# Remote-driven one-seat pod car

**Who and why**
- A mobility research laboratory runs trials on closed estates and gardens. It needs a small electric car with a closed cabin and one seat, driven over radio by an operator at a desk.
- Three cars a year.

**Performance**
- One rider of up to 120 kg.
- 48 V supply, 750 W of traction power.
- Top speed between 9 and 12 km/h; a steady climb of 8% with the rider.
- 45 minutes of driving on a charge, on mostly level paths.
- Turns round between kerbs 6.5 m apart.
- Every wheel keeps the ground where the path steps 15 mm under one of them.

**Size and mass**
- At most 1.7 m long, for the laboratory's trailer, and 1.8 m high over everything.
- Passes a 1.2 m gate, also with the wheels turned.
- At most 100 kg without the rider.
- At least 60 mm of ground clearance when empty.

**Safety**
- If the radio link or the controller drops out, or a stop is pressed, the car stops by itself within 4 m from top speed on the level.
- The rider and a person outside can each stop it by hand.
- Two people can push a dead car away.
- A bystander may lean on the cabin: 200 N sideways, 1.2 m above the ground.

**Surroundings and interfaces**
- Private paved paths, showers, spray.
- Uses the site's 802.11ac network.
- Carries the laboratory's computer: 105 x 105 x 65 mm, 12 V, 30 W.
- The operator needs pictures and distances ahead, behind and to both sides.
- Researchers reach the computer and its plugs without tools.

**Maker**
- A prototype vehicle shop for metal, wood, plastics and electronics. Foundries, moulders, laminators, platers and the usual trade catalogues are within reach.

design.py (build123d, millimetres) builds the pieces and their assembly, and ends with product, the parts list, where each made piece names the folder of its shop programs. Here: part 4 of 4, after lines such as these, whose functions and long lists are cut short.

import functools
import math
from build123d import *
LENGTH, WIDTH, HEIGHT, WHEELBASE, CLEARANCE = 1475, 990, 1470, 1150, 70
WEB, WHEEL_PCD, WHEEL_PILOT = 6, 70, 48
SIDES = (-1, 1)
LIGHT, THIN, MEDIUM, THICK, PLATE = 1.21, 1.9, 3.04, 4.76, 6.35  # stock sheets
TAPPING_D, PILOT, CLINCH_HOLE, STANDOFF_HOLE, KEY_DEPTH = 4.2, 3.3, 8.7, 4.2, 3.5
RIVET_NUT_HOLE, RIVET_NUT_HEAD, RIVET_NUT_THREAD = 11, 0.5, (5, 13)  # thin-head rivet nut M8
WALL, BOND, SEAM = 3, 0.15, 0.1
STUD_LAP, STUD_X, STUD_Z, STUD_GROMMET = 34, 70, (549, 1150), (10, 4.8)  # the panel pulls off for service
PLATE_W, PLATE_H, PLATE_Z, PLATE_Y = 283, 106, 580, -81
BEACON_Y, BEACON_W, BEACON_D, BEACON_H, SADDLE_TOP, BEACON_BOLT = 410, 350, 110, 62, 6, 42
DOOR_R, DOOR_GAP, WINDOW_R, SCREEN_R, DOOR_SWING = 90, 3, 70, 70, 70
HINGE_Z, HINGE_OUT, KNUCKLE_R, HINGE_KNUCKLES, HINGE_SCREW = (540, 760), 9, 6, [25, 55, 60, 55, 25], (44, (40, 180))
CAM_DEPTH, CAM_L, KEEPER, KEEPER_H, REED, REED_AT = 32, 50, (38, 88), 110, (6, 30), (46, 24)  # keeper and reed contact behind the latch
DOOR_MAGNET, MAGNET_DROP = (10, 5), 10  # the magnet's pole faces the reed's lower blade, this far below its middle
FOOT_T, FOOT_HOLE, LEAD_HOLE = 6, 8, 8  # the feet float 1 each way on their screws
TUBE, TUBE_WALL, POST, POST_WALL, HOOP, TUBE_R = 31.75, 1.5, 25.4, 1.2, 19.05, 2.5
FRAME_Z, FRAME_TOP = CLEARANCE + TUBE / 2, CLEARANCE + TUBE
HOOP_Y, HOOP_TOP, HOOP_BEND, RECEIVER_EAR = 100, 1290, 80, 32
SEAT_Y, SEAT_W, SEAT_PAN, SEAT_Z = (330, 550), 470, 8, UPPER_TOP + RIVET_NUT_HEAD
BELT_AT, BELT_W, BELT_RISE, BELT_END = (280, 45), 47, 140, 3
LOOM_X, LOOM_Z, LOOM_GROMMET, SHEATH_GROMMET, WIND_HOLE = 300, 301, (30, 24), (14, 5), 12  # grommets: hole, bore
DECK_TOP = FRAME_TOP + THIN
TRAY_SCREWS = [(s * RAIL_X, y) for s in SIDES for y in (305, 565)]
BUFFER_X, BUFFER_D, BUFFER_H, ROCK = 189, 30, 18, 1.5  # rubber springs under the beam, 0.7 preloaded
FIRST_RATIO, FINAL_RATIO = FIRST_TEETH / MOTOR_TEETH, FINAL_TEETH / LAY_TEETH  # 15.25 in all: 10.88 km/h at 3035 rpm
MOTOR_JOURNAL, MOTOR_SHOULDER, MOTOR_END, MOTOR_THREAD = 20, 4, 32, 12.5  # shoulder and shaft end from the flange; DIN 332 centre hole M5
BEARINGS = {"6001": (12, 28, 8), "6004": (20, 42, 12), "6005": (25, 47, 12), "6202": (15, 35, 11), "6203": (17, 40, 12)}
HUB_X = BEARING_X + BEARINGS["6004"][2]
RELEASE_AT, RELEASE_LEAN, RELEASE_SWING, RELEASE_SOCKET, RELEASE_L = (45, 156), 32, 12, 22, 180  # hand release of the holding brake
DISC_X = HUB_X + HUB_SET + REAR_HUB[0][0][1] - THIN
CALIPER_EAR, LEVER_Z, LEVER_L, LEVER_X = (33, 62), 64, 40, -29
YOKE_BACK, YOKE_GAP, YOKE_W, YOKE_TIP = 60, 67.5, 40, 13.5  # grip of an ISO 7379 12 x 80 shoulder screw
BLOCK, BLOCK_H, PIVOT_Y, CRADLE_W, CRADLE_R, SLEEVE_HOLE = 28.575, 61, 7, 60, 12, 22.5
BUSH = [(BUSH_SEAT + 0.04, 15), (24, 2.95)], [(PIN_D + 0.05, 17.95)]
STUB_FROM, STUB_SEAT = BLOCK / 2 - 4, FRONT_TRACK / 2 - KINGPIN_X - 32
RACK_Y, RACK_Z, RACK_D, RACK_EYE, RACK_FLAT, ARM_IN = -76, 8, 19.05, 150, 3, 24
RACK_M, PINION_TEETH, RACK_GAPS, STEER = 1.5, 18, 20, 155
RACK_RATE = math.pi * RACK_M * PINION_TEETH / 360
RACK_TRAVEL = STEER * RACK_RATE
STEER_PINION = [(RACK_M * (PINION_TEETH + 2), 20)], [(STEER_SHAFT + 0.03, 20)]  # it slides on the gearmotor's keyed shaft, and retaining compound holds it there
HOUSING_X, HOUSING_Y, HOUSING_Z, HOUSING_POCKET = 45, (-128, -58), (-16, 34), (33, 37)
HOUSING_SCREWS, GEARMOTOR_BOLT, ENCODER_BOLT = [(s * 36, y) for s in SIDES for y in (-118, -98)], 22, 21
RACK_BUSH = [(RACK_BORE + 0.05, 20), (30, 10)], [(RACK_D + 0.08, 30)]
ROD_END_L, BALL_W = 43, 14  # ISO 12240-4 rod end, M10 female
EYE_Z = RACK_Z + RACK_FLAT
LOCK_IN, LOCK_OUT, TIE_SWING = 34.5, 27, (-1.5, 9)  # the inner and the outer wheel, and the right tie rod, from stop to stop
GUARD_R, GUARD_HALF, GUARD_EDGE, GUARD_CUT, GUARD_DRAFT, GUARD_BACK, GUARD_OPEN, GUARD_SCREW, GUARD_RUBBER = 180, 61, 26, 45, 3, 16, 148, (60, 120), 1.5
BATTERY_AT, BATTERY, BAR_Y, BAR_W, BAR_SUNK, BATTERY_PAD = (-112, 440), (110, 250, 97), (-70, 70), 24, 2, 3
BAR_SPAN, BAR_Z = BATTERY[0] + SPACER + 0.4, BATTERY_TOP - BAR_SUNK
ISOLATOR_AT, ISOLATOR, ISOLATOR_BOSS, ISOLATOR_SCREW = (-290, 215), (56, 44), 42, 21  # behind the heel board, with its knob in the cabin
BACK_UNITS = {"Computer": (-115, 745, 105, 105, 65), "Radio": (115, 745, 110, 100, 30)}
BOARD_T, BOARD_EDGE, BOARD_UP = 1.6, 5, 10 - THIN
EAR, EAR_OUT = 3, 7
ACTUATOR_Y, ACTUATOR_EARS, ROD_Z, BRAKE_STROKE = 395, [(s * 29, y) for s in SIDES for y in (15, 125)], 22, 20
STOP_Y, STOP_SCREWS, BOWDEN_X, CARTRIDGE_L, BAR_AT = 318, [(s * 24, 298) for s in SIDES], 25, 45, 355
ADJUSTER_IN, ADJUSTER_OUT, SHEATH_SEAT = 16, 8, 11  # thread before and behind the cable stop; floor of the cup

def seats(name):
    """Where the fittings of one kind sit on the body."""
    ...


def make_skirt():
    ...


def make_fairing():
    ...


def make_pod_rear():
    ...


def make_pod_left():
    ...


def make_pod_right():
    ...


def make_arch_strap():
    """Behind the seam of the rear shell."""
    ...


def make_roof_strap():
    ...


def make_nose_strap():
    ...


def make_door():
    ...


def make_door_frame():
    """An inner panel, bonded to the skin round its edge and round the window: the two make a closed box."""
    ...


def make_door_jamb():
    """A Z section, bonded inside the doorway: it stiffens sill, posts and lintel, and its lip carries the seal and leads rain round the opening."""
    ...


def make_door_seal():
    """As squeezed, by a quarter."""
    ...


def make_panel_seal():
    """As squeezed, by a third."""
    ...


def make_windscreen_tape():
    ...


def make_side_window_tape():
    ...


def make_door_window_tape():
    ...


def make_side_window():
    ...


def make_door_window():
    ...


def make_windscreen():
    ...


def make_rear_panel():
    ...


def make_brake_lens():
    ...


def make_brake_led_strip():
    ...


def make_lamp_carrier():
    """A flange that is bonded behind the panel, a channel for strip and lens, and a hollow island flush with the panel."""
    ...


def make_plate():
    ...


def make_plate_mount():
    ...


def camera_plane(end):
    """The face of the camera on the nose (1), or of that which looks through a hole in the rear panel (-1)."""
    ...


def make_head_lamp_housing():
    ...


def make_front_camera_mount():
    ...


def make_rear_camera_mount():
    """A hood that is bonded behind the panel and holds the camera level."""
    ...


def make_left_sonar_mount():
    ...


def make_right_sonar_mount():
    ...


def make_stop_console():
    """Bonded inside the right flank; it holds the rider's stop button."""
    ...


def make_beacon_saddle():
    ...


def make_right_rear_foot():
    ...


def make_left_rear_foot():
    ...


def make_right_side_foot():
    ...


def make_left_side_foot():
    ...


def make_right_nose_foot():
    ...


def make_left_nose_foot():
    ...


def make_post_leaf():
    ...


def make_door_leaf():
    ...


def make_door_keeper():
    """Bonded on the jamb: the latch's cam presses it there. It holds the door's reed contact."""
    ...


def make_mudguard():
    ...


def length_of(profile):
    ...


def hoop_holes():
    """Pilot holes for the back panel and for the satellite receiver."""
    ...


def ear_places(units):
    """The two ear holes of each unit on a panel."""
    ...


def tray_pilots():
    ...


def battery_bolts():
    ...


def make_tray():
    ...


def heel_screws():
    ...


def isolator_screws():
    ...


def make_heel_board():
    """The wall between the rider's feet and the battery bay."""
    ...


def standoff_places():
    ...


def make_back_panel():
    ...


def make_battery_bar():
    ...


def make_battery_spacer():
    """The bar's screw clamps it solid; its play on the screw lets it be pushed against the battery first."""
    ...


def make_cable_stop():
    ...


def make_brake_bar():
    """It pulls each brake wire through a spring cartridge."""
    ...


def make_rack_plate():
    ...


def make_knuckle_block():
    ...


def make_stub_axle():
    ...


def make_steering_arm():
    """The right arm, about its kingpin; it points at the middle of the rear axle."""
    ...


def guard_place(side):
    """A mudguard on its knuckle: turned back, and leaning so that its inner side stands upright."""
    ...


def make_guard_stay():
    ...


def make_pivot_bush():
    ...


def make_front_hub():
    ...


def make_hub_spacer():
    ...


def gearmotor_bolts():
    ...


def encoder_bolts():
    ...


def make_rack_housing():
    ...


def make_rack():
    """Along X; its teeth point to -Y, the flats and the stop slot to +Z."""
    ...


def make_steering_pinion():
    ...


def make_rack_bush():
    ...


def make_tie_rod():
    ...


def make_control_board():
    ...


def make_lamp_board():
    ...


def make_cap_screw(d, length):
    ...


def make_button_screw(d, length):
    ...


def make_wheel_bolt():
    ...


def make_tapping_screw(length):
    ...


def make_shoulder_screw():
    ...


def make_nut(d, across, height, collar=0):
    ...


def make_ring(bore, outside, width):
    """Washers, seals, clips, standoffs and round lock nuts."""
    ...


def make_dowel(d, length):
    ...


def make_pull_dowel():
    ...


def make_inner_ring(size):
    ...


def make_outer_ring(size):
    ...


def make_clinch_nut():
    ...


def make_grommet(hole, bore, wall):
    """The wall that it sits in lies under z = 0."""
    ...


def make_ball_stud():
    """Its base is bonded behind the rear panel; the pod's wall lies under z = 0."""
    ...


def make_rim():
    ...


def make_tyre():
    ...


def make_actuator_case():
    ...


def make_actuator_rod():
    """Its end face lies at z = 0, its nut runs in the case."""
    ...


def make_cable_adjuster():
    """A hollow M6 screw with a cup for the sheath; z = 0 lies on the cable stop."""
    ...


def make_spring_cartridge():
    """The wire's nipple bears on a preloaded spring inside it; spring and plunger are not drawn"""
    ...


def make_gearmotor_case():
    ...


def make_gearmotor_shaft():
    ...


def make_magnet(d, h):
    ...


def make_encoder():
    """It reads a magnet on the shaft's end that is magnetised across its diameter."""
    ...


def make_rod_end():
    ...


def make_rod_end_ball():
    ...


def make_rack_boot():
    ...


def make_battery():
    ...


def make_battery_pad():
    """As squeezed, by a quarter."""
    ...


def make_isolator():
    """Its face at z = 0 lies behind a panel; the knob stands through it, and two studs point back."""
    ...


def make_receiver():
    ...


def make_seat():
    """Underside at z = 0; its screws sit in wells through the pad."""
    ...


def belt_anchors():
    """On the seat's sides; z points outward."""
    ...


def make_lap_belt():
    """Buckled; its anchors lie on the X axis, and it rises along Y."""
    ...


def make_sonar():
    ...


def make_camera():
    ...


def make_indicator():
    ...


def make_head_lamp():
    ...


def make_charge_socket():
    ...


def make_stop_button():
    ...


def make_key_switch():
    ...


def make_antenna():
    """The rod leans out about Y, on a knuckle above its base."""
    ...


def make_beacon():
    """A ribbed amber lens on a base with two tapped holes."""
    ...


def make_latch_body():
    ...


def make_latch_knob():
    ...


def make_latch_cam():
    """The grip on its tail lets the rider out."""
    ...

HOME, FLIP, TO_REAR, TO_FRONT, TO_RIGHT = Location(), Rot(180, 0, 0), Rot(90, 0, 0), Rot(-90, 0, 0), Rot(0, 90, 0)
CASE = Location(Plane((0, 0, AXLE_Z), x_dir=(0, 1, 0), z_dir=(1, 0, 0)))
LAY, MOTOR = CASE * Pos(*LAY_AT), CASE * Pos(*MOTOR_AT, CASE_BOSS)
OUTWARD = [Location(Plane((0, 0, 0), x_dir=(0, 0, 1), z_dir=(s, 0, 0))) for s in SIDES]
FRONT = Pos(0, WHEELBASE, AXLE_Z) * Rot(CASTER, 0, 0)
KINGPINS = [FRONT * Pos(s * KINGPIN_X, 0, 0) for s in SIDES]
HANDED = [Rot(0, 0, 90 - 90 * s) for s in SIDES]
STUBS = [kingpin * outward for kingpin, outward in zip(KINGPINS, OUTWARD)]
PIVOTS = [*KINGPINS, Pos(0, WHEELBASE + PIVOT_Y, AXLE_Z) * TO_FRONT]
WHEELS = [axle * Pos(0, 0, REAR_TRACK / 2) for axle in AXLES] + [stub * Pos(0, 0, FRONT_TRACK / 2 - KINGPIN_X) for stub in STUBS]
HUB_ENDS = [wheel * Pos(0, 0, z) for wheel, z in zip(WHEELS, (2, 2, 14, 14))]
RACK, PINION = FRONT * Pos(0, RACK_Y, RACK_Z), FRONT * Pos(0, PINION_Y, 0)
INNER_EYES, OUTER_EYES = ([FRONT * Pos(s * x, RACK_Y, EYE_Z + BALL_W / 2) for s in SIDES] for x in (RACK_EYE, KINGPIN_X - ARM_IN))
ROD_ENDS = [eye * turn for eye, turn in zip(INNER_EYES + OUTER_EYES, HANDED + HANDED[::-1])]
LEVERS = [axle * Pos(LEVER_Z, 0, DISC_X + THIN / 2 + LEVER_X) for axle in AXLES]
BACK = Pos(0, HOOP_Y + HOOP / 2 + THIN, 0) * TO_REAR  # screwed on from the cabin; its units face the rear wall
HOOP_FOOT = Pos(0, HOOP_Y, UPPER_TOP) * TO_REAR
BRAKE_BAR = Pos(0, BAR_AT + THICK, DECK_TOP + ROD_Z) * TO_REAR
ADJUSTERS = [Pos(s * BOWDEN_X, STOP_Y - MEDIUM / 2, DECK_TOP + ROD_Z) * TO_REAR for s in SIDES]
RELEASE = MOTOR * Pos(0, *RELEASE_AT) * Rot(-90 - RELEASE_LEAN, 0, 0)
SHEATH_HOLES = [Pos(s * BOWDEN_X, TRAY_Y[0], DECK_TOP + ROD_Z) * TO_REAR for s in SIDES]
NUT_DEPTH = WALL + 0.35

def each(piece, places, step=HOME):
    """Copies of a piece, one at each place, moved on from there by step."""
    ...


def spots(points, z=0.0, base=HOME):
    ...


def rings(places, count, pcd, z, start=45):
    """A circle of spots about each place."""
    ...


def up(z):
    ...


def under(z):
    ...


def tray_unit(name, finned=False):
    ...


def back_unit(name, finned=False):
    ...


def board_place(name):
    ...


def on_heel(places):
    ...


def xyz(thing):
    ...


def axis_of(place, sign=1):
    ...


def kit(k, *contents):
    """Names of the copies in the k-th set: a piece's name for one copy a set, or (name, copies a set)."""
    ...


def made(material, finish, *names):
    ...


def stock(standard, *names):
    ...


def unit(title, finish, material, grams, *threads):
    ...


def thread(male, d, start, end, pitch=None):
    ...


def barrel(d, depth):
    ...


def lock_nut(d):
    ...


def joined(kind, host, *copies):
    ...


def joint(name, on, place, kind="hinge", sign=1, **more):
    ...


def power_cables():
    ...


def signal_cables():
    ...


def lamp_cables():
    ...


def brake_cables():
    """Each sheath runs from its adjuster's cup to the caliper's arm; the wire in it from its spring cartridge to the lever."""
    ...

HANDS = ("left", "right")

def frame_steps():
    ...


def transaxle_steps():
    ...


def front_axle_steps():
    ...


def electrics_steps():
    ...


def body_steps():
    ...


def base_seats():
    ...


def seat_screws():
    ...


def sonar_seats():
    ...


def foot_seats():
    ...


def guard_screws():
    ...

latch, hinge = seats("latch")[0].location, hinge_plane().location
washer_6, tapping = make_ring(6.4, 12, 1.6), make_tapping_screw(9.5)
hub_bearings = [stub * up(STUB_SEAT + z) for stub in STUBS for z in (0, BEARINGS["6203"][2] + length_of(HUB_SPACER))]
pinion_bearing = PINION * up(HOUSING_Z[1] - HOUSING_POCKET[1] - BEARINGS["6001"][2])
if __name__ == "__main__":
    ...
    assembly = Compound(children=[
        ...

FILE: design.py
        FRONT * up(HOUSING_Z[0] - THICK) * make_rack_plate(),  # Rack plate-1
        *each(make_pivot_bush(), [pivot * turn for pivot in PIVOTS for turn in (HOME, FLIP)], up(BLOCK_H / 2 - BUSH[0][0][1])),  # Pivot bush
        *each(make_shoulder_screw(), PIVOTS, up(YOKE_GAP / 2 + PLATE)),  # Pivot pin
        *each(make_nut(10, 16, 8.4, 3), PIVOTS, under(YOKE_GAP / 2 + PLATE)),  # Pivot nut
        *each(make_knuckle_block(), [kingpin * turn for kingpin, turn in zip(KINGPINS, HANDED)]),  # Knuckle block
        *each(make_stub_axle(), STUBS, up(STUB_FROM)),  # Stub axle
        *each(make_steering_arm(), [KINGPINS[0] * up(EYE_Z) * Rot(0, 180, 0), KINGPINS[1] * up(EYE_Z - PLATE)]),  # Steering arm
        *each(make_guard_stay(), [KINGPINS[0] * Pos(-BLOCK / 2 - PLATE, 0, 0), KINGPINS[1] * Pos(BLOCK / 2, 0, 0)], Plane.YZ.location),  # Guard stay
        *each(make_mudguard(), [kingpin * guard_place(s) for s, kingpin in zip(SIDES, KINGPINS)]),  # Mudguard
        *each(make_ring(5.3, 15, GUARD_RUBBER), guard_screws()),  # Guard washer
        *each(make_button_screw(5, 10), guard_screws(), under(WALL)),  # Guard screw
        *each(make_front_hub(), STUBS, up(STUB_SEAT - 1)),  # Front hub
        *each(make_inner_ring("6203"), hub_bearings),  # Hub bearing inner ring
        *each(make_outer_ring("6203"), hub_bearings),  # Hub bearing outer ring
        *each(make_hub_spacer(), STUBS, up(STUB_SEAT + BEARINGS["6203"][2])),  # Hub spacer
        *each(make_ring(13, 30, 6), HUB_ENDS),  # Hub washer
        *each(make_nut(12, 18, 10.8, 3.6), HUB_ENDS, up(6)),  # Hub nut
        *each(make_rim(), WHEELS),  # Rim
        *each(make_tyre(), WHEELS),  # Tyre
        *each(make_wheel_bolt(), rings(WHEELS, 4, WHEEL_PCD, WEB / 2)),  # Wheel bolt
        FRONT * make_rack_housing(),  # Rack housing-1
        *each(make_cap_screw(6, 16), spots(HOUSING_SCREWS, HOUSING_Z[0] - THICK, FRONT), FLIP),  # Housing screw
        RACK * make_rack(),  # Rack-1
        *each(make_rack_bush(), [RACK * outward for outward in OUTWARD], up(HOUSING_X - RACK_BUSH[0][0][1])),  # Rack bush
        *each(make_rack_boot(), [RACK * outward for outward in OUTWARD], up(HOUSING_X + 1)),  # Rack boot
        *each(make_ring(34.4, 35.6, 7), [RACK * outward for outward in OUTWARD], up(HOUSING_X + 2)),  # Boot clip
        FRONT * Pos(0, RACK_Y, HOUSING_Z[1] - 20) * make_pull_dowel(),  # Stop pin-1
        pinion_bearing * make_inner_ring("6001"),  # Pinion bearing inner ring-1
        pinion_bearing * make_outer_ring("6001"),  # Pinion bearing outer ring-1
        PINION * up(RACK_Z - length_of(STEER_PINION) / 2) * make_steering_pinion(),  # Steering pinion-1
        PINION * up(HOUSING_Z[1]) * make_gearmotor_case(),  # Gearmotor case-1
        PINION * up(HOUSING_Z[1]) * make_gearmotor_shaft(),  # Gearmotor shaft-1
        *each(make_cap_screw(5, 14), spots(gearmotor_bolts(), HOUSING_Z[1] + 6, FRONT)),  # Gearmotor screw
        PINION * up(HOUSING_Z[0] + 1) * make_magnet(6, 3),  # Magnet-1
        PINION * up(HOUSING_Z[0]) * FLIP * make_encoder(),  # Encoder-1
        *each(make_cap_screw(3, 8), spots(encoder_bolts(), HOUSING_Z[0] - EAR, FRONT), FLIP),  # Encoder screw
        *each(make_rod_end(), ROD_ENDS),  # Rod end
        *each(make_rod_end_ball(), ROD_ENDS),  # Rod end ball
        *each(make_tie_rod(), ROD_ENDS[:2], TO_RIGHT * up(ROD_END_L - 16)),  # Tie rod
        *each(make_nut(10, 16, 5), ROD_ENDS, TO_RIGHT * up(ROD_END_L)),  # Tie rod nut
        *each(make_cap_screw(10, 25), INNER_EYES, up(BALL_W / 2)),  # Rack eye screw
        *each(make_cap_screw(10, 35), OUTER_EYES, up(BALL_W / 2)),  # Arm eye screw
        *each(make_nut(10, 16, 8.4, 3), OUTER_EYES, under(BALL_W / 2 + PLATE)),  # Arm eye nut
        up(FRAME_TOP) * make_tray(),  # Tray-1
        *each(tapping, spots(TRAY_SCREWS, DECK_TOP)),  # Tray screw
        *each(make_clinch_nut(), spots(battery_bolts(), FRAME_TOP), FLIP),  # Clinch nut
        *each(make_battery_pad(), [Pos(BATTERY_AT[0], BATTERY_AT[1] + y, DECK_TOP) for y in BAR_Y]),  # Battery pad
        Pos(*BATTERY_AT, DECK_TOP + BATTERY_PAD) * make_battery(),  # Battery-1
        *each(make_battery_spacer(), spots(battery_bolts(), DECK_TOP)),  # Battery spacer
        *each(make_battery_bar(), [Pos(BATTERY_AT[0], BATTERY_AT[1] + y, BAR_Z) for y in BAR_Y]),  # Battery bar
        *each(make_cap_screw(6, 110), spots(battery_bolts(), BAR_Z + THICK)),  # Battery screw
        tray_unit("Motor controller", True),  # Motor controller-1
        tray_unit("Contactor"),  # Contactor-1
        tray_unit("Fuse box"),  # Fuse box-1
        tray_unit("Converter 24 V", True),  # Converter 24 V-1
        tray_unit("Converter 12 V", True),  # Converter 12 V-1
        tray_unit("Steering driver", True),  # Steering driver-1
        tray_unit("Inertial unit"),  # Inertial unit-1
        *each(tapping, spots(tray_pilots()[:-2], DECK_TOP + EAR) + spots(STOP_SCREWS, DECK_TOP + MEDIUM)),  # Unit screw
        Pos(0, ACTUATOR_Y, DECK_TOP) * make_actuator_case(),  # Actuator case-1
        BRAKE_BAR * make_actuator_rod(),  # Actuator rod-1
        BRAKE_BAR * make_brake_bar(),  # Brake bar-1
        BRAKE_BAR * up(THICK) * make_cap_screw(6, 12),  # Bar screw-1
        *each(make_spring_cartridge(), spots([(s * BOWDEN_X, 0) for s in SIDES], 0, BRAKE_BAR), FLIP),  # Spring cartridge
        up(DECK_TOP) * make_cable_stop(),  # Cable stop-1
        *each(make_cable_adjuster(), ADJUSTERS),  # Cable adjuster
        *each(make_nut(6, 10, 3), ADJUSTERS + [adjuster * under(MEDIUM) for adjuster in ADJUSTERS]),  # Adjuster nut
        *each(make_grommet(*SHEATH_GROMMET, THIN), SHEATH_HOLES),  # Sheath grommet
        HOME * make_heel_board(),  # Heel board-1
        *each(tapping, on_heel(heel_screws())),  # Heel board screw
        *each(make_grommet(*LOOM_GROMMET, LIGHT), on_heel([(s * LOOM_X, LOOM_Z) for s in SIDES])),  # Loom grommet
        on_heel([ISOLATOR_AT])[0] * up(-LIGHT) * make_isolator(),  # Isolator-1
        *each(make_button_screw(5, 8), on_heel(isolator_screws())),  # Isolator screw
        BACK * make_back_panel(),  # Back panel-1
        *each(tapping, [HOOP_FOOT * hole.location for hole in hoop_holes()[:4]], up(THIN)),  # Back screw
        back_unit("Computer", True),  # Computer-1
        back_unit("Radio"),  # Radio-1
        *each(tapping, spots(ear_places(BACK_UNITS), THIN + EAR, BACK)),  # Panel unit screw
        *each(make_ring(3, STANDOFF_HOLE, THIN + BOARD_UP), spots(standoff_places(), 0, BACK)),  # Standoff
        board_place("Control board") * make_control_board(),  # Control board-1
        board_place("Lamp board") * make_lamp_board(),  # Lamp board-1
        *each(make_button_screw(3, 6), spots(standoff_places(), THIN + BOARD_UP + BOARD_T, BACK)),  # Board screw
        Pos(0, HOOP_Y, HOOP_TOP + HOOP / 2) * make_receiver(),  # Receiver-1
        *each(tapping, [HOOP_FOOT * hole.location for hole in hoop_holes()[4:]], up(EAR)),  # Receiver screw
        up(SEAT_Z) * make_seat(),  # Seat-1
        *each(make_ring(8.4, 16, 1.6), spots(seat_screws(), SEAT_Z + SEAT_PAN)),  # Seat washer
        *each(make_cap_screw(8, 25), spots(seat_screws(), SEAT_Z + SEAT_PAN + 1.6)),  # Seat screw
        up(SEAT_Z) * Pos(0, *BELT_AT) * Rot(45, 0, 0) * make_lap_belt(),  # Lap belt-1
        *each(make_button_screw(8, 16), [up(SEAT_Z) * anchor.location for anchor in belt_anchors()], up(BELT_END)),  # Belt screw
        HOME * make_skirt(),  # Skirt-1
        HOME * make_fairing(),  # Fairing-1
        *each(washer_6, base_seats()),  # Base washer
        *each(make_cap_screw(6, 12), base_seats(), up(1.6)),  # Base screw
        HOME * make_pod_rear(),  # Pod rear-1
        HOME * make_pod_left(),  # Pod left-1
        HOME * make_pod_right(),  # Pod right-1
        HOME * make_arch_strap(),  # Arch strap-1
        HOME * make_roof_strap(),  # Roof strap-1
        HOME * make_nose_strap(),  # Nose strap-1
        HOME * make_left_rear_foot(),  # Left rear foot-1
        HOME * make_right_rear_foot(),  # Right rear foot-1
        HOME * make_left_side_foot(),  # Left side foot-1
        HOME * make_right_side_foot(),  # Right side foot-1
        HOME * make_left_nose_foot(),  # Left nose foot-1
        HOME * make_right_nose_foot(),  # Right nose foot-1
        *each(make_ring(6.4, 18, 1.6), foot_seats(), up(FOOT_T)),  # Foot washer
        *each(make_cap_screw(6, 20), foot_seats(), up(FOOT_T + 1.6)),  # Foot screw
        HOME * make_rear_panel(),  # Rear panel-1
        HOME * make_panel_seal(),  # Panel seal-1
        *each(make_grommet(*STUD_GROMMET, WALL), seats("panel stud")),  # Stud grommet
        *each(make_ball_stud(), seats("panel stud")),  # Ball stud
        HOME * make_windscreen_tape(),  # Windscreen tape-1
        HOME * make_windscreen(),  # Windscreen-1
        HOME * make_side_window_tape(),  # Side window tape-1
        HOME * make_side_window(),  # Side window-1
        HOME * make_lamp_carrier(),  # Lamp carrier-1
        HOME * make_brake_led_strip(),  # Brake LED strip-1
        HOME * make_brake_lens(),  # Brake lens-1
        HOME * make_plate_mount(),  # Plate mount-1
        Pos(0, PLATE_Y, PLATE_Z) * TO_REAR * make_plate(),  # Plate-1
        HOME * make_rear_camera_mount(),  # Rear camera mount-1
        HOME * make_front_camera_mount(),  # Front camera mount-1
        HOME * make_head_lamp_housing(),  # Head lamp housing-1
        HOME * make_left_sonar_mount(),  # Left sonar mount-1
        HOME * make_right_sonar_mount(),  # Right sonar mount-1
        *each(make_camera(), [*seats("side camera"), camera_plane(-1), camera_plane(1)]),  # Camera
        *each(make_sonar(), sonar_seats()),  # Sonar
        *each(make_indicator(), seats("indicator")),  # Indicator
        *each(make_head_lamp(), seats("head lamp")),  # Head lamp
        *each(make_ring(16, 22, 3), [seat.offset(-NUT_DEPTH) for seat in seats("indicator")] + [seat.offset(-WALL) for seat in seats("head lamp")], FLIP),  # Lamp nut
        *each(make_key_switch(), seats("key")),  # Key switch
        *each(make_charge_socket(), seats("socket")),  # Charge socket
        *each(make_ring(20, 26, 3), seats("key") + seats("socket") + seats("latch"), under(NUT_DEPTH)),  # Switch nut
        HOME * make_stop_console(),  # Stop console-1
        *each(make_stop_button(), seats("stop") + seats("rider stop") + seats("left stop")),  # Stop button
        *each(make_ring(22, 28, 3), [seats("stop")[0].offset(-NUT_DEPTH), seats("rider stop")[0].offset(-WALL), seats("left stop")[0].offset(-NUT_DEPTH)], FLIP),  # Button nut
        *each(make_antenna(), [seat.location * turn for seat, turn in zip(seats("antenna"), HANDED)]),  # Antenna
        *each(make_nut(6, 10, 3), seats("antenna"), under(WALL + 0.1)),  # Antenna nut
        HOME * make_beacon_saddle(),  # Beacon saddle-1
        Pos(0, BEACON_Y, HEIGHT + SADDLE_TOP) * make_beacon(),  # Beacon-1
        *each(washer_6, seats("beacon screw"), under(WALL)),  # Beacon washer
        *each(make_cap_screw(6, 20), seats("beacon screw"), under(WALL + 1.6)),  # Beacon screw
        HOME * make_door(),  # Door-1
        HOME * make_door_frame(),  # Door frame-1
        HOME * make_door_jamb(),  # Door jamb-1
        HOME * make_door_seal(),  # Door seal-1
        HOME * make_door_window_tape(),  # Door window tape-1
        HOME * make_door_window(),  # Door window-1
        HOME * make_door_leaf(),  # Door leaf-1
        HOME * make_post_leaf(),  # Post leaf-1
        *each(make_tapping_screw(13), seats("hinge screw"), under(WALL)),  # Hinge screw
        *each(make_dowel(5, 100), [hinge, hinge * up(sum(HINGE_KNUCKLES) - 100)]),  # Hinge pin
        HOME * make_door_keeper(),  # Door keeper-1
        *each(make_dowel(*REED), seats("reed")),  # Door switch
        *each(make_magnet(*DOOR_MAGNET), seats("door magnet")),  # Door magnet
        latch * make_latch_body(),  # Latch body-1
        latch * make_latch_knob(),  # Latch knob-1
        latch * up(-CAM_DEPTH - 3) * make_latch_cam(),  # Latch cam-1
        latch * under(CAM_DEPTH + 3) * make_button_screw(5, 8),  # Cam screw-1
    ])

    feet = [f"{hand} {where} foot" for hand in ("Left", "Right") for where in ("rear", "side", "nose")]
    bearings = {"Differential bearing": "6005", "Layshaft bearing": "6202", "Pinion bearing": "6001"}
    sealed_bearings = {"Axle bearing": "6004-2RS", "Hub bearing": "6203-2RS"}
    motor, differential = "brushless DC motor 48 V 750 W, 86 frame, with Hall sensors and spring-applied holding brake 4 N m with latching hand release and release switch", "bevel differential gearbox 100 N m"
    gearmotor, actuator = "DC motor 24 V 60 W with planetary gearbox 120:1, 12 N m", "self-locking linear actuator 24 V 60 W, 300 N, 20 mm stroke, with end switches and hand wind-back"
    caliper, caliper_seat = "cable-operated disc brake caliper with return spring, for a 140 disc", HUB_X + THICK - DISC_X - THIN / 2
    wheel, rod_end, cam_latch = "wheel with 8 inch rim and ribbed tyre 290 x 90", "rod end ISO 12240-4 M10 female", "quarter-turn cam latch M20 with wing knob and detent"
    product = {
        "name": "Teleoperated one-seat electric pod car", "yearly": 3,
        "pieces": {
            **made("structural steel S355", "black paint", "Perimeter tube", "Cross tube", "Centre tube", "Nose tube", "Outrigger", "Post", "Nose post", "Bearer", "Upper rail", "Hoop", "Side pad", "Nose pad", "Axle pad",
                   "Tube flange", "Axle tube", "Bearing housing", "Axle saddle", "Beam", "Pivot sleeve", "Rack plate", "Knuckle block", "Stub axle", "Steering arm", "Guard stay", "Beam guide"),
            **made("mild steel S235", "black paint", "Rear pad", "Cradle", "Yoke"),
            **made("mild steel S235", "zinc steel", "Caliper plate", "Brake bar", "Cable stop", "Tie rod", "Hub spacer"),
            **made("steel C45", "steel", "Motor pinion", "Layshaft", "Steering pinion"), **made("alloy steel 42CrMo4", "steel", "Final gear", "First gear", "Rack"),
            **made("alloy steel 42CrMo4", "blackened steel", "Half shaft"), **made("steel C45", "blackened steel", "Axle spacer"),
            **made("stainless steel 420", "steel", "Brake disc"),
            **made("aluminium 6061-T6", "aluminium", "Right case", "Left case", "Rear hub", "Front hub", "Rack housing", "Battery spacer"),
            **made("aluminium 5052-H32", "aluminium", "Floor", "Tray", "Heel board", "Back panel", "Battery bar"),
            **made("phosphor bronze", "bronze", "Pivot bush", "Rack bush"),
            **made("ABS", "#f1f0ea paint", "Pod rear", "Pod left", "Pod right", "Door"),
            **made("ABS", "#1d1d1f plastic", "Skirt", "Fairing", "Mudguard", "Door frame", "Door jamb"),
            **made("ABS", "white plastic", "Plate", "Arch strap", "Roof strap", "Nose strap"),
            **made("acrylic", "#170d0c plastic", "Rear panel"),
            **made("acrylic", "clear", "Windscreen", "Side window", "Door window"),
            **made("PETG", "#ff3a26 plastic", "Brake lens"),
            **made("ASA", "#170d0c plastic", "Plate mount"), **made("PETG", "#170d0c plastic", "Lamp carrier"),
            **made("ASA", "#f1f0ea plastic", "Beacon saddle"),
            **made("PA12", "#1d1d1f plastic", "Post leaf", "Door leaf", "Rear camera mount", "Front camera mount", "Head lamp housing", "Left sonar mount", "Right sonar mount", "Door keeper", *feet),
            **made("PA12", "yellow plastic", "Stop console"),
            **made("FR4", "green plastic", "Control board", "Lamp board"),
            **stock("TAPPING 4.2x9.5", "Floor screw", "Tray screw", "Unit screw", "Back screw", "Panel unit screw", "Receiver screw", "Heel board screw"), **stock("TAPPING 4.2x13", "Hinge screw"),
            **stock("ISO4762 M3x8", "Encoder screw"), **stock("ISO4762 M5x14", "Gearmotor screw", "Pinion screw"), **stock("ISO4762 M5x20", "Case screw", "Retainer screw"),
            **stock("ISO4762 M6x12", "Caliper screw", "Bar screw", "Base screw"), **stock("ISO4762 M6x16", "Housing screw", "Flange screw"), **stock("ISO4762 M6x110", "Battery screw"),
            **stock("ISO4762 M6x20", "Gear screw", "Motor screw", "Foot screw", "Beacon screw"),
            **stock("ISO4762 M8x25", "Seat screw"), **stock("ISO4762 M8x40", "Saddle screw"), **stock("ISO4762 M10x25", "Rack eye screw"), **stock("ISO4762 M10x35", "Arm eye screw"),
            **stock("ISO7380 M3x6", "Board screw"), **stock("ISO7380 M5x8", "Cam screw", "Isolator screw"), **stock("ISO7380 M8x16", "Belt screw"), **stock("ISO7380 M5x10", "Disc screw", "Guard screw"), **stock("ISO4017 M8x16", "Wheel bolt"),
            **stock("ISO7040 M10", "Pivot nut", "Arm eye nut"), **stock("ISO7040 M12", "Hub nut"), **stock("ISO4035 M10", "Tie rod nut"), **stock("ISO4035 M6", "Adjuster nut"), **stock("ISO4035 M6x0.75", "Antenna nut"),
            **stock("ISO7089 M6", "Base washer", "Beacon washer", "Motor washer"), **stock("ISO7089 M8", "Seat washer"),
            **stock("ISO2338 5x16", "Case dowel"), **stock("ISO2338 5x100", "Hinge pin"),
            **stock("CLINCH M6", "Clinch nut"), **stock("STANDOFF M3x10", "Standoff"), **stock("MAGNET 10x5", "Door magnet"),
            **{f"{name} {ring} ring": {"bought": f"BEARING {size}"} for name, size in bearings.items() for ring in ("inner", "outer")},
            **{f"{name} {ring} ring": {"bought": f"BEARING {size}", "finish": "steel", "material": "bearing steel 100Cr6"} for name, size in sealed_bearings.items() for ring in ("inner", "outer")},
            "Pivot pin": unit("shoulder screw ISO 7379 12 x 80, M10, hardened", "blackened steel", "alloy steel 42CrMo4", 95, thread(True, 10, (0, 0, -80), (0, 0, -96))),
            "Stop pin": unit("hardened pull dowel ISO 8735 6 x 20", "steel", "bearing steel 100Cr6", 4),
            "Guard washer": unit("self-adhesive rubber washer 5.3 x 15 x 1.5", "black rubber", "rubber EPDM", 0.3),
            "Battery pad": unit("self-adhesive foam strip 100 x 25 x 4", "black rubber", "foam", 2),
            "Buffer": unit("rubber spring 30 x 18 with M8 stud, 100 N/mm", "black rubber", "rubber NR", 35, thread(True, 8, (0, 0, 0), (0, 0, -16))),
            **{name: {**unit("thin-head rivet nut M8, grip 1 to 3", "zinc steel", "cold-heading steel C10C", 5, thread(False, 8, *[(0, 0, -z) for z in RIVET_NUT_THREAD])), "set": True} for name in ("Buffer nut", "Seat nut")},
            "Foot washer": unit("large washer ISO 7093 6.4 x 18 x 1.6", "zinc steel", "mild steel S235", 3),
            **{f"{name} grommet": unit(f"grommet for a {hole} hole, bore {bore}", "black rubber", "rubber EPDM", grams) for name, (hole, bore), grams in (("Loom", LOOM_GROMMET, 3), ("Sheath", SHEATH_GROMMET, 1), ("Stud", STUD_GROMMET, 1))},
            "Ball stud": unit("ball stud 6 mm on an 18 mm bonding base", "steel", "stainless steel 304", 3),
            "Door seal": unit("self-adhesive EPDM sponge seal 10 x 14, hollow", "black rubber", "foam", 60),
            "Panel seal": unit("self-adhesive EPDM sponge strip 8 x 3", "black rubber", "foam", 8),
            **{f"{name} tape": unit("acrylic foam glazing tape 12 x 2", "black rubber", "foam", grams) for name, grams in (("Windscreen", 45), ("Side window", 20), ("Door window", 20))},
            "Spring cartridge": unit("over-travel spring cartridge for a Bowden wire, M6, 50 N preload, 150 N at 10 mm", "zinc steel", "steel C45", 25, thread(True, 6, (0, 0, 0), (0, 0, -6))),
            "Boot clip": unit("stepless ear clip 36 mm, 7 wide", "steel", "stainless steel 304", 4),
            "Cable adjuster": unit("Bowden cable adjuster M6 x 24", "nickel", "brass C360", 8, thread(True, 6, (0, 0, ADJUSTER_OUT), (0, 0, -ADJUSTER_IN))),
            "Hub key": unit("parallel key DIN 6885 A 6 x 6 x 40", "steel", "steel C45", 11),
            "Layshaft key": unit("parallel key DIN 6885 A 6 x 6 x 12", "steel", "steel C45", 3),
            "Pinion washer": unit("large washer DIN 440 R 5.5 x 18 x 2", "zinc steel", "mild steel S235", 4),
            "Hub washer": unit("heavy washer DIN 7349 13 x 30 x 6", "zinc steel", "steel C45", 27),
            "Bearer plug": unit("ribbed plug for 25.4 mm square tube", "black plastic", "LDPE", 4), "Rail plug": unit("ribbed plug for 31.75 mm square tube", "black plastic", "LDPE", 7),
            "Shim ring": unit("shim ring DIN 988 15 x 21 x 2", "steel", "spring steel", 3),
            "Shaft seal": unit("lip seal 17 x 28 x 7, NBR", "black rubber", "rubber NBR", 6),
            "Breather": unit("breather plug M8", "brass", "brass C360", 12, thread(True, 8, (0, 0, 0), (0, 0, -5))),
            "Motor stator": unit(motor, "black paint", "aluminium 6061-T6", 3300), "Motor rotor": unit(motor, "steel", "steel C45", 1100, thread(False, 5, (0, 0, -MOTOR_END), (0, 0, MOTOR_THREAD - MOTOR_END))),
            "Release lever": unit(motor, "zinc steel", "steel C45", 20, thread(False, 6, (0, 0, RELEASE_SOCKET), (0, 0, RELEASE_SOCKET - 12))),
            "Release handle": unit("lever rod 8 x 180 with ball knob, M6", "red paint", "steel C45", 80, thread(True, 6, (0, 0, 0), (0, 0, -10))),
            "Differential case": unit(differential, "steel", "ductile iron", 750), "Side gear": unit(differential, "steel", "case-hardening steel 16MnCr5", 110),
            **{f"{hand.capitalize()} caliper": unit(caliper, "black paint", "aluminium A380", 150, *[thread(False, 6, (s * caliper_seat, t * CALIPER_EAR[0], CALIPER_EAR[1]), (s * (caliper_seat + 9.5), t * CALIPER_EAR[0], CALIPER_EAR[1])) for t in SIDES]) for s, hand in zip(SIDES, HANDS)},
            "Caliper lever": unit(caliper, "steel", "steel C45", 35),
            "Rim": unit(wheel, "dark grey paint", "aluminium A356", 950), "Tyre": unit(wheel, "black rubber", "rubber NR", 1250),
            "Gearmotor case": unit(gearmotor, "black paint", "aluminium 6061-T6", 1050), "Gearmotor shaft": unit(gearmotor, "steel", "steel C45", 120),
            "Encoder": unit("absolute magnetic encoder, 12 bit, 5 V", "black plastic", "PA6", 20),
            "Magnet": unit("disc magnet 6 x 3, N35, magnetised across its diameter", "nickel", "NdFeB", 0.6),
            "Rod end": unit(rod_end, "zinc steel", "steel C45", 55, thread(False, 10, (ROD_END_L, 0, 0), (ROD_END_L - 20, 0, 0))), "Rod end ball": unit(rod_end, "chrome", "bearing steel 100Cr6", 18),
            "Rack boot": unit("rubber bellows 29.2 / 19 x 46", "black rubber", "rubber CR", 14),
            "Actuator case": unit(actuator, "aluminium", "aluminium 6061-T6", 520), "Actuator rod": unit(actuator, "steel", "stainless steel 304", 70, thread(False, 6, (0, 0, 0), (0, 0, -11))),
            "Battery": unit("lithium-ion battery 48 V 12 Ah, 13S, with 40 A protection board and thermistor", "#23407a plastic", "ABS", 3800),
            "Motor controller": unit("brushless motor controller 48 V 30 A with holding-brake output, Hall outputs and charge inhibit", "aluminium", "aluminium 6063-T6", 600),
            "Contactor": unit("DC contactor 48 V 60 A, 12 V coil, with precharge and normally open auxiliary contact 60 V 2 A DC", "black plastic", "PBT-GF30", 220),
            "Fuse box": unit("covered fuse box with negative bar: 40 A, 7.5 A, 7.5 A and 5 A fuses, 58 V", "black plastic", "PA6", 150),
            "Isolator": unit("battery isolator switch 48 V 100 A, for a panel", "red plastic", "PA6", 150, *[thread(False, 5, *[(s * ISOLATOR_SCREW, -s * ISOLATOR_SCREW, z) for z in (0, -10)]) for s in SIDES]),
            "Converter 24 V": unit("DC converter 48 V to 24 V 10 A", "aluminium", "aluminium A380", 260),
            "Converter 12 V": unit("DC converter 48 V to 12 V 10 A with enable input", "aluminium", "aluminium A380", 260),
            "Steering driver": unit("two-channel DC motor driver 24 V 10 A with current limits and current output", "aluminium", "aluminium 6063-T6", 120),
            "Inertial unit": unit("inertial measurement unit 5 V", "orange plastic", "ABS", 30),
            "Computer": unit("embedded GPU computer 12 V 30 W", "dark grey paint", "aluminium 6063-T6", 700),
            "Radio": unit("802.11ac radio 12 V 8 W", "grey plastic", "ABS", 220),
            "Receiver": unit("satellite position receiver, USB 5 V", "black plastic", "ABS", 45),
            "Seat": unit("shell seat with head rest, lift-off foam pad and two M8 belt anchors", "#303236 plastic", "PP", 3200,
                         *[thread(False, 8, xyz(anchor), xyz(anchor.offset(-16))) for anchor in belt_anchors()]),
            "Lap belt": unit("two-point lap belt, 47 mm webbing", "#17181a plastic", "webbing", 320),
            "Camera": unit("USB camera 5 V, for a 22 mm hole", "black plastic", "ABS", 25),
            "Sonar": unit("sealed ultrasonic ranger 5 V, for a 22 mm hole", "#26221f plastic", "PBT-GF30", 20),
            "Indicator": unit("amber LED indicator lamp 12 V 0.5 W, M16", "#ffb52e plastic", "PC", 9, barrel(16, 18)),
            "Head lamp": unit("white LED head lamp 12 V 3 W, M16", "clear", "PC", 35, barrel(16, 22)),
            "Brake LED strip": unit("red LED strip 12 V 4 W, flexible ring", "red plastic", "PVC", 20),
            "Beacon": unit("amber LED beacon bar 12 V 12 W", "#ff9a1a plastic", "PC", 640, *[thread(False, 6, (s * BEACON_BOLT, 0, 0), (s * BEACON_BOLT, 0, 12)) for s in SIDES]),
            "Antenna": unit("5 GHz rod antenna on a bulkhead socket", "black plastic", "ABS", 25, thread(True, 6, (0, 0, 0), (0, 0, -12), 0.75)),
            "Key switch": unit("key switch 48 V 2 A, M20", "chrome", "zinc", 60, barrel(20, 28)),
            "Charge socket": unit("charge socket 58 V 5 A with inhibit pin and cap, M20", "black plastic", "PA6", 30, barrel(20, 28)),
            "Stop button": unit("latching emergency stop button 24 V 6 A, normally closed, 22 mm", "red plastic", "PA6", 50, barrel(22, 40)),
            "Door switch": unit("reed contact 24 V 1 A, normally open, 6 x 30", "white plastic", "ABS", 4),
            "Lamp nut": lock_nut(16), "Switch nut": lock_nut(20), "Button nut": lock_nut(22),
            "Latch body": unit(cam_latch, "black plastic", "PA6-GF30", 12, barrel(20, CAM_DEPTH - 0.2)),
            "Latch knob": unit(cam_latch, "black plastic", "PA6-GF30", 35, thread(False, 5, (0, 0, -CAM_DEPTH - 2.8), (0, 0, 7.2 - CAM_DEPTH))),
            "Latch cam": unit("latch cam 50 mm with 7 mm square and inside handle", "zinc steel", "mild steel S235", 85),
        },

        "bodies": {
            "frame": [],
            "differential": kit(0, "Differential case", "Final gear", ("Gear screw", 6), ("Differential bearing inner ring", 2)),
            "layshaft": kit(0, "Layshaft", "Layshaft key", "First gear", "Shim ring", ("Layshaft bearing inner ring", 2)),
            "rotor": kit(0, "Motor rotor", "Motor pinion", "Pinion washer", "Pinion screw"),
            "release": kit(0, "Release lever", "Release handle"),
            **{f"{hand} rear wheel": kit(k, "Side gear", "Half shaft", "Axle bearing inner ring", "Axle spacer", "Hub key", "Rear hub", "Brake disc", ("Disc screw", 6), "Hub washer", "Hub nut", "Rim", "Tyre", ("Wheel bolt", 4)) for k, hand in enumerate(HANDS)},
            "brake": kit(0, "Actuator rod", "Brake bar", "Bar screw", ("Spring cartridge", 2)),
            **{f"{hand} lever": kit(k, "Caliper lever") for k, hand in enumerate(HANDS)},
            "beam": kit(0, "Beam", "Pivot sleeve", ("Yoke", 2), "Rack plate", ("Pivot pin", 2), ("Pivot nut", 2), "Rack housing", ("Housing screw", 4), ("Rack bush", 2), ("Rack boot", 2), ("Boot clip", 2), "Stop pin",
                        "Pinion bearing outer ring", "Gearmotor case", ("Gearmotor screw", 4), "Encoder", ("Encoder screw", 2)) + kit(2, ("Pivot bush", 2)),
            "steering": kit(0, "Gearmotor shaft", "Steering pinion", "Pinion bearing inner ring", "Magnet"),
            "rack": kit(0, "Rack", ("Rod end ball", 2), ("Rack eye screw", 2)),
            **{f"{hand} tie rod": kit(k, "Tie rod", "Rod end", "Tie rod nut") + kit(k + 2, "Rod end", "Tie rod nut") for k, hand in enumerate(HANDS)},
            **{f"{hand} knuckle": kit(k, "Knuckle block", "Stub axle", "Steering arm", "Guard stay", "Mudguard", ("Guard washer", 2), ("Guard screw", 2), ("Pivot bush", 2), ("Hub bearing inner ring", 2), "Hub spacer", "Arm eye screw", "Arm eye nut")
               + kit(k + 2, "Rod end ball", "Hub washer", "Hub nut") for k, hand in enumerate(HANDS)},
            **{f"{hand} front wheel": kit(k, "Front hub", ("Hub bearing outer ring", 2)) + kit(k + 2, "Rim", "Tyre", ("Wheel bolt", 4)) for k, hand in enumerate(HANDS)},
            "door": kit(0, "Door", "Door frame", "Door magnet", "Door window tape", "Door window", "Door leaf", "Latch body") + kit(1, ("Hinge screw", 2)) + kit(2, "Switch nut"),
            "latch": kit(0, "Latch knob", "Latch cam", "Cam screw"),
        },
        # Steel is MAG welded, the pod's ABS with hot air. Glue: methacrylate on straps, door frame, jamb and fittings, polyurethane on sensors and beacon saddle; tapes, seals and pads stick by themselves.
        # Metal in metal is bonded with retaining compound, and screws that clamp only metal take thread locker.
        # Screws that clamp plastic go in dry, with a nylon patch, and are drawn to 1.5 N m only.
        # The gear case holds 150 g of semi-fluid grease, and its halves, flanges and motor lie on anaerobic sealant; neither is drawn
        # The lip seals are drawn at their nominal sizes, without the oversize that grips
        "joins": [
            *joined("weld", "Perimeter tube-1", *kit(0, ("Cross tube", 3), "Nose tube", ("Outrigger", 2), ("Post", 4), ("Nose post", 2), ("Axle pad", 2), ("Beam guide", 2))),
            *joined("weld", "Centre tube-1", "Cross tube-2", "Cross tube-3"), *joined("weld", "Nose tube-1", "Cross tube-3", "Cradle-1"),
            *joined("weld", "Bearer-1", "Post-3", "Post-4", *kit(0, ("Upper rail", 2), ("Side pad", 2))), *joined("weld", "Nose pad-1", *kit(0, ("Nose post", 2))),
            *joined("weld", "Beam-1", *kit(0, "Pivot sleeve", ("Yoke", 2), "Rack plate")),
            *[pair for k in (0, 1) for pair in (
                *joined("weld", f"Upper rail-{k + 1}", "Hoop-1", *kit(k, "Post", "Rear pad")), *joined("weld", f"Axle tube-{k + 1}", *kit(k, "Tube flange", "Bearing housing", "Axle saddle")),
                *joined("weld", f"Knuckle block-{k + 1}", *kit(k, "Stub axle", "Steering arm", "Guard stay")), *joined("press", f"Knuckle block-{k + 1}", *kit(k, ("Pivot bush", 2))),
                *joined("press", f"Front hub-{k + 1}", *kit(k, ("Hub bearing outer ring", 2))), *joined("press", f"Tube flange-{k + 1}", *kit(k, "Shaft seal")),
                *joined("press", f"Rack bush-{k + 1}", "Rack housing-1", *kit(k, "Rack boot")), *joined("clamp", f"Rack boot-{k + 1}", *kit(k, "Boot clip")),
                *joined("press", f"Outrigger-{k + 1}", *kit(k + 2, "Rail plug")), *joined("glue", f"Guard stay-{k + 1}", *kit(k, ("Guard washer", 2))),
                *joined("press", f"Half shaft-{k + 1}", *kit(k, "Axle bearing inner ring")), *joined("crimp", f"Upper rail-{k + 1}", *kit(k, ("Seat nut", 2))))],
            *joined("press", "Pivot sleeve-1", *kit(2, ("Pivot bush", 2))), *joined("press", "Right case-1", *kit(0, ("Case dowel", 2))),
            *joined("press", "Differential case-1", *kit(0, ("Differential bearing inner ring", 2))), *joined("press", "Layshaft-1", *kit(0, "First gear", ("Layshaft bearing inner ring", 2))),
            *joined("glue", "Gearmotor shaft-1", "Steering pinion-1", "Magnet-1", "Pinion bearing inner ring-1"),
            *joined("press", "Rack housing-1", "Stop pin-1", "Pinion bearing outer ring-1"), *joined("crimp", "Perimeter tube-1", *kit(0, ("Buffer nut", 2))),
            *joined("press", "Bearer-1", *kit(0, ("Bearer plug", 2))), *joined("press", "Perimeter tube-1", *kit(0, ("Rail plug", 2))),
            *joined("press", "Tray-1", *kit(0, ("Clinch nut", 4))), *joined("glue", "Tray-1", *kit(0, ("Battery pad", 2))), *joined("press", "Back panel-1", *kit(0, ("Standoff", 8))),
            *joined("weld", "Pod rear-1", "Pod left-1", "Pod right-1"), *joined("weld", "Pod left-1", "Pod right-1"),
            *joined("glue", "Pod rear-1", "Arch strap-1", "Panel seal-1", "Left rear foot-1", "Right rear foot-1"),
            *[pair for shell in ("Pod left-1", "Pod right-1") for pair in joined(
                "glue", shell, "Arch strap-1", "Roof strap-1", "Nose strap-1", "Windscreen tape-1", "Beacon saddle-1", "Head lamp housing-1", "Front camera mount-1")],
            *joined("glue", "Pod left-1", "Left side foot-1", "Left nose foot-1", "Door jamb-1", "Post leaf-1"),
            *joined("glue", "Pod right-1", "Right side foot-1", "Right nose foot-1", "Side window tape-1", "Stop console-1"),
            *[[f"{name}-1", f"{name} tape-1", "glue"] for name in ("Windscreen", "Side window", "Door window")],
            *joined("glue", "Door jamb-1", "Door seal-1", "Door keeper-1"), *joined("glue", "Door keeper-1", "Door switch-1"),
            *joined("glue", "Door-1", "Door frame-1", "Door window tape-1", "Door leaf-1"), *joined("glue", "Door frame-1", "Door magnet-1"),
            *joined("glue", "Rear panel-1", "Lamp carrier-1", "Rear camera mount-1", "Plate mount-1", *kit(0, ("Ball stud", 4))), *joined("glue", "Plate mount-1", "Plate-1"),
            *[[*kit(k, "Ball stud", "Stud grommet"), "snap"] for k in range(4)], *joined("snap", "Pod rear-1", *kit(0, ("Stud grommet", 4))),
            *joined("snap", "Heel board-1", *kit(0, ("Loom grommet", 2))), *joined("snap", "Tray-1", *kit(0, ("Sheath grommet", 2))),
            *joined("glue", "Lamp carrier-1", "Brake LED strip-1", "Brake lens-1"), *joined("glue", "Left sonar mount-1", "Sonar-5"), *joined("glue", "Right sonar mount-1", "Sonar-6"),
            *joined("glue", "Pod rear-1", *kit(0, ("Sonar", 2))), *joined("glue", "Fairing-1", *kit(1, ("Sonar", 2)), *kit(0, ("Camera", 2), "Left sonar mount", "Right sonar mount")),
            *joined("glue", "Rear camera mount-1", "Camera-3"), *joined("glue", "Front camera mount-1", "Camera-4"), *joined("glue", "Post leaf-1", *kit(0, ("Hinge pin", 2))),
        ],
        "joints": [
            *[joint(f"{hand} rear wheel", "frame", place, sign=-s) for s, hand, place in zip(SIDES, HANDS, WHEELS)],
            joint("differential", "frame", CASE, sign=-1), joint("layshaft", "frame", LAY, sign=-1), joint("rotor", "frame", MOTOR, sign=-1),
            joint("release", "frame", RELEASE * TO_RIGHT, range=[0, RELEASE_SWING], holds_by=["Release lever-1", "Motor stator-1"]),  # pulled, it lets a dead car be pushed
            joint("brake", "frame", BRAKE_BAR, "slide", -1, range=[0, BRAKE_STROKE]),
            *[joint(f"{hand} lever", "frame", place, sign=-s, range=[0, 30]) for s, hand, place in zip(SIDES, HANDS, LEVERS)],
            joint("beam", "frame", PIVOTS[2], range=[-ROCK, ROCK], holds_by="load"),  # the rubber springs centre it, and give the body the front track to stand on
            joint("steering", "beam", PINION, range=[-STEER, STEER]),
            joint("rack", "beam", RACK * TO_RIGHT, "slide", range=[-round(RACK_TRAVEL, 2), round(RACK_TRAVEL, 2)]),
            *[joint(f"{hand} tie rod", "rack", place, range=sorted(s * a for a in TIE_SWING)) for s, hand, place in zip(SIDES, HANDS, INNER_EYES)],
            *[joint(f"{hand} knuckle", "beam", place, range=sorted((-s * LOCK_IN, s * LOCK_OUT))) for s, hand, place in zip(SIDES, HANDS, KINGPINS)],
            *[joint(f"{hand} front wheel", f"{hand} knuckle", place, sign=-s) for s, hand, place in zip(SIDES, HANDS, WHEELS[2:])],
            joint("door", "frame", hinge * up(sum(HINGE_KNUCKLES) / 2), sign=-1, range=[0, DOOR_SWING], after={"latch": 90}, holds_by="hand"),
            joint("latch", "door", latch, range=[0, 90], holds_by=["Latch knob-1", "Latch body-1"]),
        ],
        "stops": [
            {"joint": "beam", "at": -ROCK, "between": ["Beam-1", "Beam guide-1"]}, {"joint": "beam", "at": ROCK, "between": ["Beam-1", "Beam guide-2"]},
            *[{"joint": "rack", "at": s * round(RACK_TRAVEL, 2), "between": ["Rack-1", "Stop pin-1"]} for s in SIDES],
            {"joint": "door", "at": 0, "between": ["Door frame-1", "Door seal-1"]}, {"joint": "door", "at": DOOR_SWING, "between": ["Door leaf-1", "Post leaf-1"]},
        ],
        "bends": [[buffer, "Beam-1"] for buffer in kit(0, ("Buffer", 2))],
        "loops": [{"between": [f"{hand} tie rod", f"{hand} knuckle"], "at": xyz(eye), "axis": axis_of(eye)} for hand, eye in zip(HANDS, OUTER_EYES)],
        "couples": [
            # In a bend the differential lets one wheel run ahead of the other; the ratio of 1 is their mean
            *[{"follows": f"{hand} rear wheel", "drive": "differential", "ratio": 1, "between": [f"Side gear-{k + 1}", "Differential case-1"], "unit": True} for k, hand in enumerate(HANDS)],
            {"follows": "layshaft", "drive": "differential", "ratio": -FINAL_RATIO, "between": ["Layshaft-1", "Final gear-1"]},
            {"follows": "rotor", "drive": "layshaft", "ratio": -FIRST_RATIO, "between": ["Motor pinion-1", "First gear-1"]},
            {"follows": "rack", "drive": "steering", "ratio": -RACK_RATE, "between": ["Rack-1", "Steering pinion-1"]},
            # The pads bite about halfway through the stroke, as the adjusters set it; from there on the spring cartridges give, and share the pull
            *[{"follows": f"{hand} lever", "drive": "brake", "ratio": 30 / BRAKE_STROKE, "cable": True} for hand in HANDS],
        ],
        "drives": [
            {"joint": "differential", "by": ["Motor stator-1", "Motor rotor-1"], "rated": 34, "peak": 64, "speed": 1194, "brake": True},
            {"joint": "steering", "by": ["Gearmotor case-1", "Gearmotor shaft-1"], "rated": 12, "peak": 24, "speed": 150},
            {"joint": "brake", "by": ["Actuator case-1", "Actuator rod-1"], "rated": 300, "peak": 400, "speed": 70},
        ],
        "rolls": {"along": [0, 1, 0], "wheels": [[f"{hand} {end} wheel", f"Tyre-{2 * e + k + 1}"] for e, end in enumerate(("rear", "front")) for k, hand in enumerate(HANDS)], "driven_by": "left rear wheel"},
        "tools": [{"on": "Seat-1", "at": [0, sum(SEAT_Y) / 2, SEAT_Z + 95], "payload_kg": 120}],
        "carries": [{"on": ["Seat-1"], "newtons": 1200}],
        # Rails: 48 V, 40 A at most, from the battery through the 40 A fuse and the isolator to the fuse box's bar. The charge socket lies on that bar behind 7.5 A; its third pin inhibits the motor controller.
        #   Behind the contactor: the motor controller (30 A), and through 7.5 A the converter for 24 V, 10 A, which feeds the two-channel driver. So the contactor cuts all three drives.
        #   Ahead of it, through 5 A and enabled by the key switch: 12 V, 10 A for computer, radio, both boards and the contactor's coil. 5 V, 0.5 A (on the control board): its chips and sensors.
        # Traction motor: three 4 mm2 phases (orange), Hall sensors, holding brake and release switch (grey), from the motor controller; throttle and direction from the control board, which gets two Hall signals back as road speed.
        # Steering gearmotor and brake actuator: one channel of the driver each (black), commanded by the control board, which reads the actuator's current. Encoder, inertial unit and six sonars: control board (grey).
        # Stop loop (yellow): the rider's button, both outside buttons and the door's reed contact lie in series with the contactor's coil and the watchdog's transistor.
        #   When it opens, or the controller is silent for 0.1 s, the contactor drops until it is armed anew, and the holding brake closes: 2.5 m from top speed on good grip, more when one rear wheel slips.
        #   The holding brake's coil is fed through the contactor's auxiliary contact (yellow, from the motor controller and back), so a rolling motor can't keep the brake open.
        #   The release switch lies on the motor controller's inhibit, beside the charge socket's pin: with the hand release latched, the car doesn't drive.
        # Cameras, satellite receiver and the control board's serial lead (USB to 5 V TTL): USB of the computer. Antennas: coaxial, to the radio.
        # Indicators, head lamps, brake strip and beacon: two-core leads from the lamp board's switches. Calipers: two Bowden cables from the brake bar.
        # Between battery, isolator, fuse box, contactor and motor controller a run is one 6 mm2 core; any other is a cable with all its cores.
        # All leads of pod and rear panel are plugged in through the rear opening.
        # The ties that hold the looms to frame and shells every 200 mm are not drawn
        "cables": power_cables() + signal_cables() + lamp_cables() + brake_cables(),
        "order": frame_steps() + transaxle_steps() + front_axle_steps() + electrics_steps() + body_steps(),
        "show": [
            {"light": True, "seconds": 0.4}, {"move": {"differential": 280}, "seconds": 1.4},
            {"move": {"steering": STEER - 5, "beam": -0.37}, "seconds": 0.8}, {"move": {"steering": 5 - STEER, "beam": 0.37}, "seconds": 1},
            {"move": {"steering": 0, "beam": 0, "differential": 440}, "seconds": 0.9}, {"move": {"brake": BRAKE_STROKE}, "seconds": 0.4}, {"move": {"latch": 90}, "seconds": 0.3}, {"move": {"door": DOOR_SWING}, "seconds": 1},
        ],
        "spec": {"size": [LENGTH, WIDTH, None], "grams": 80000, "volts": 48, "watts": 750, "run_hours": 0.75},
    }
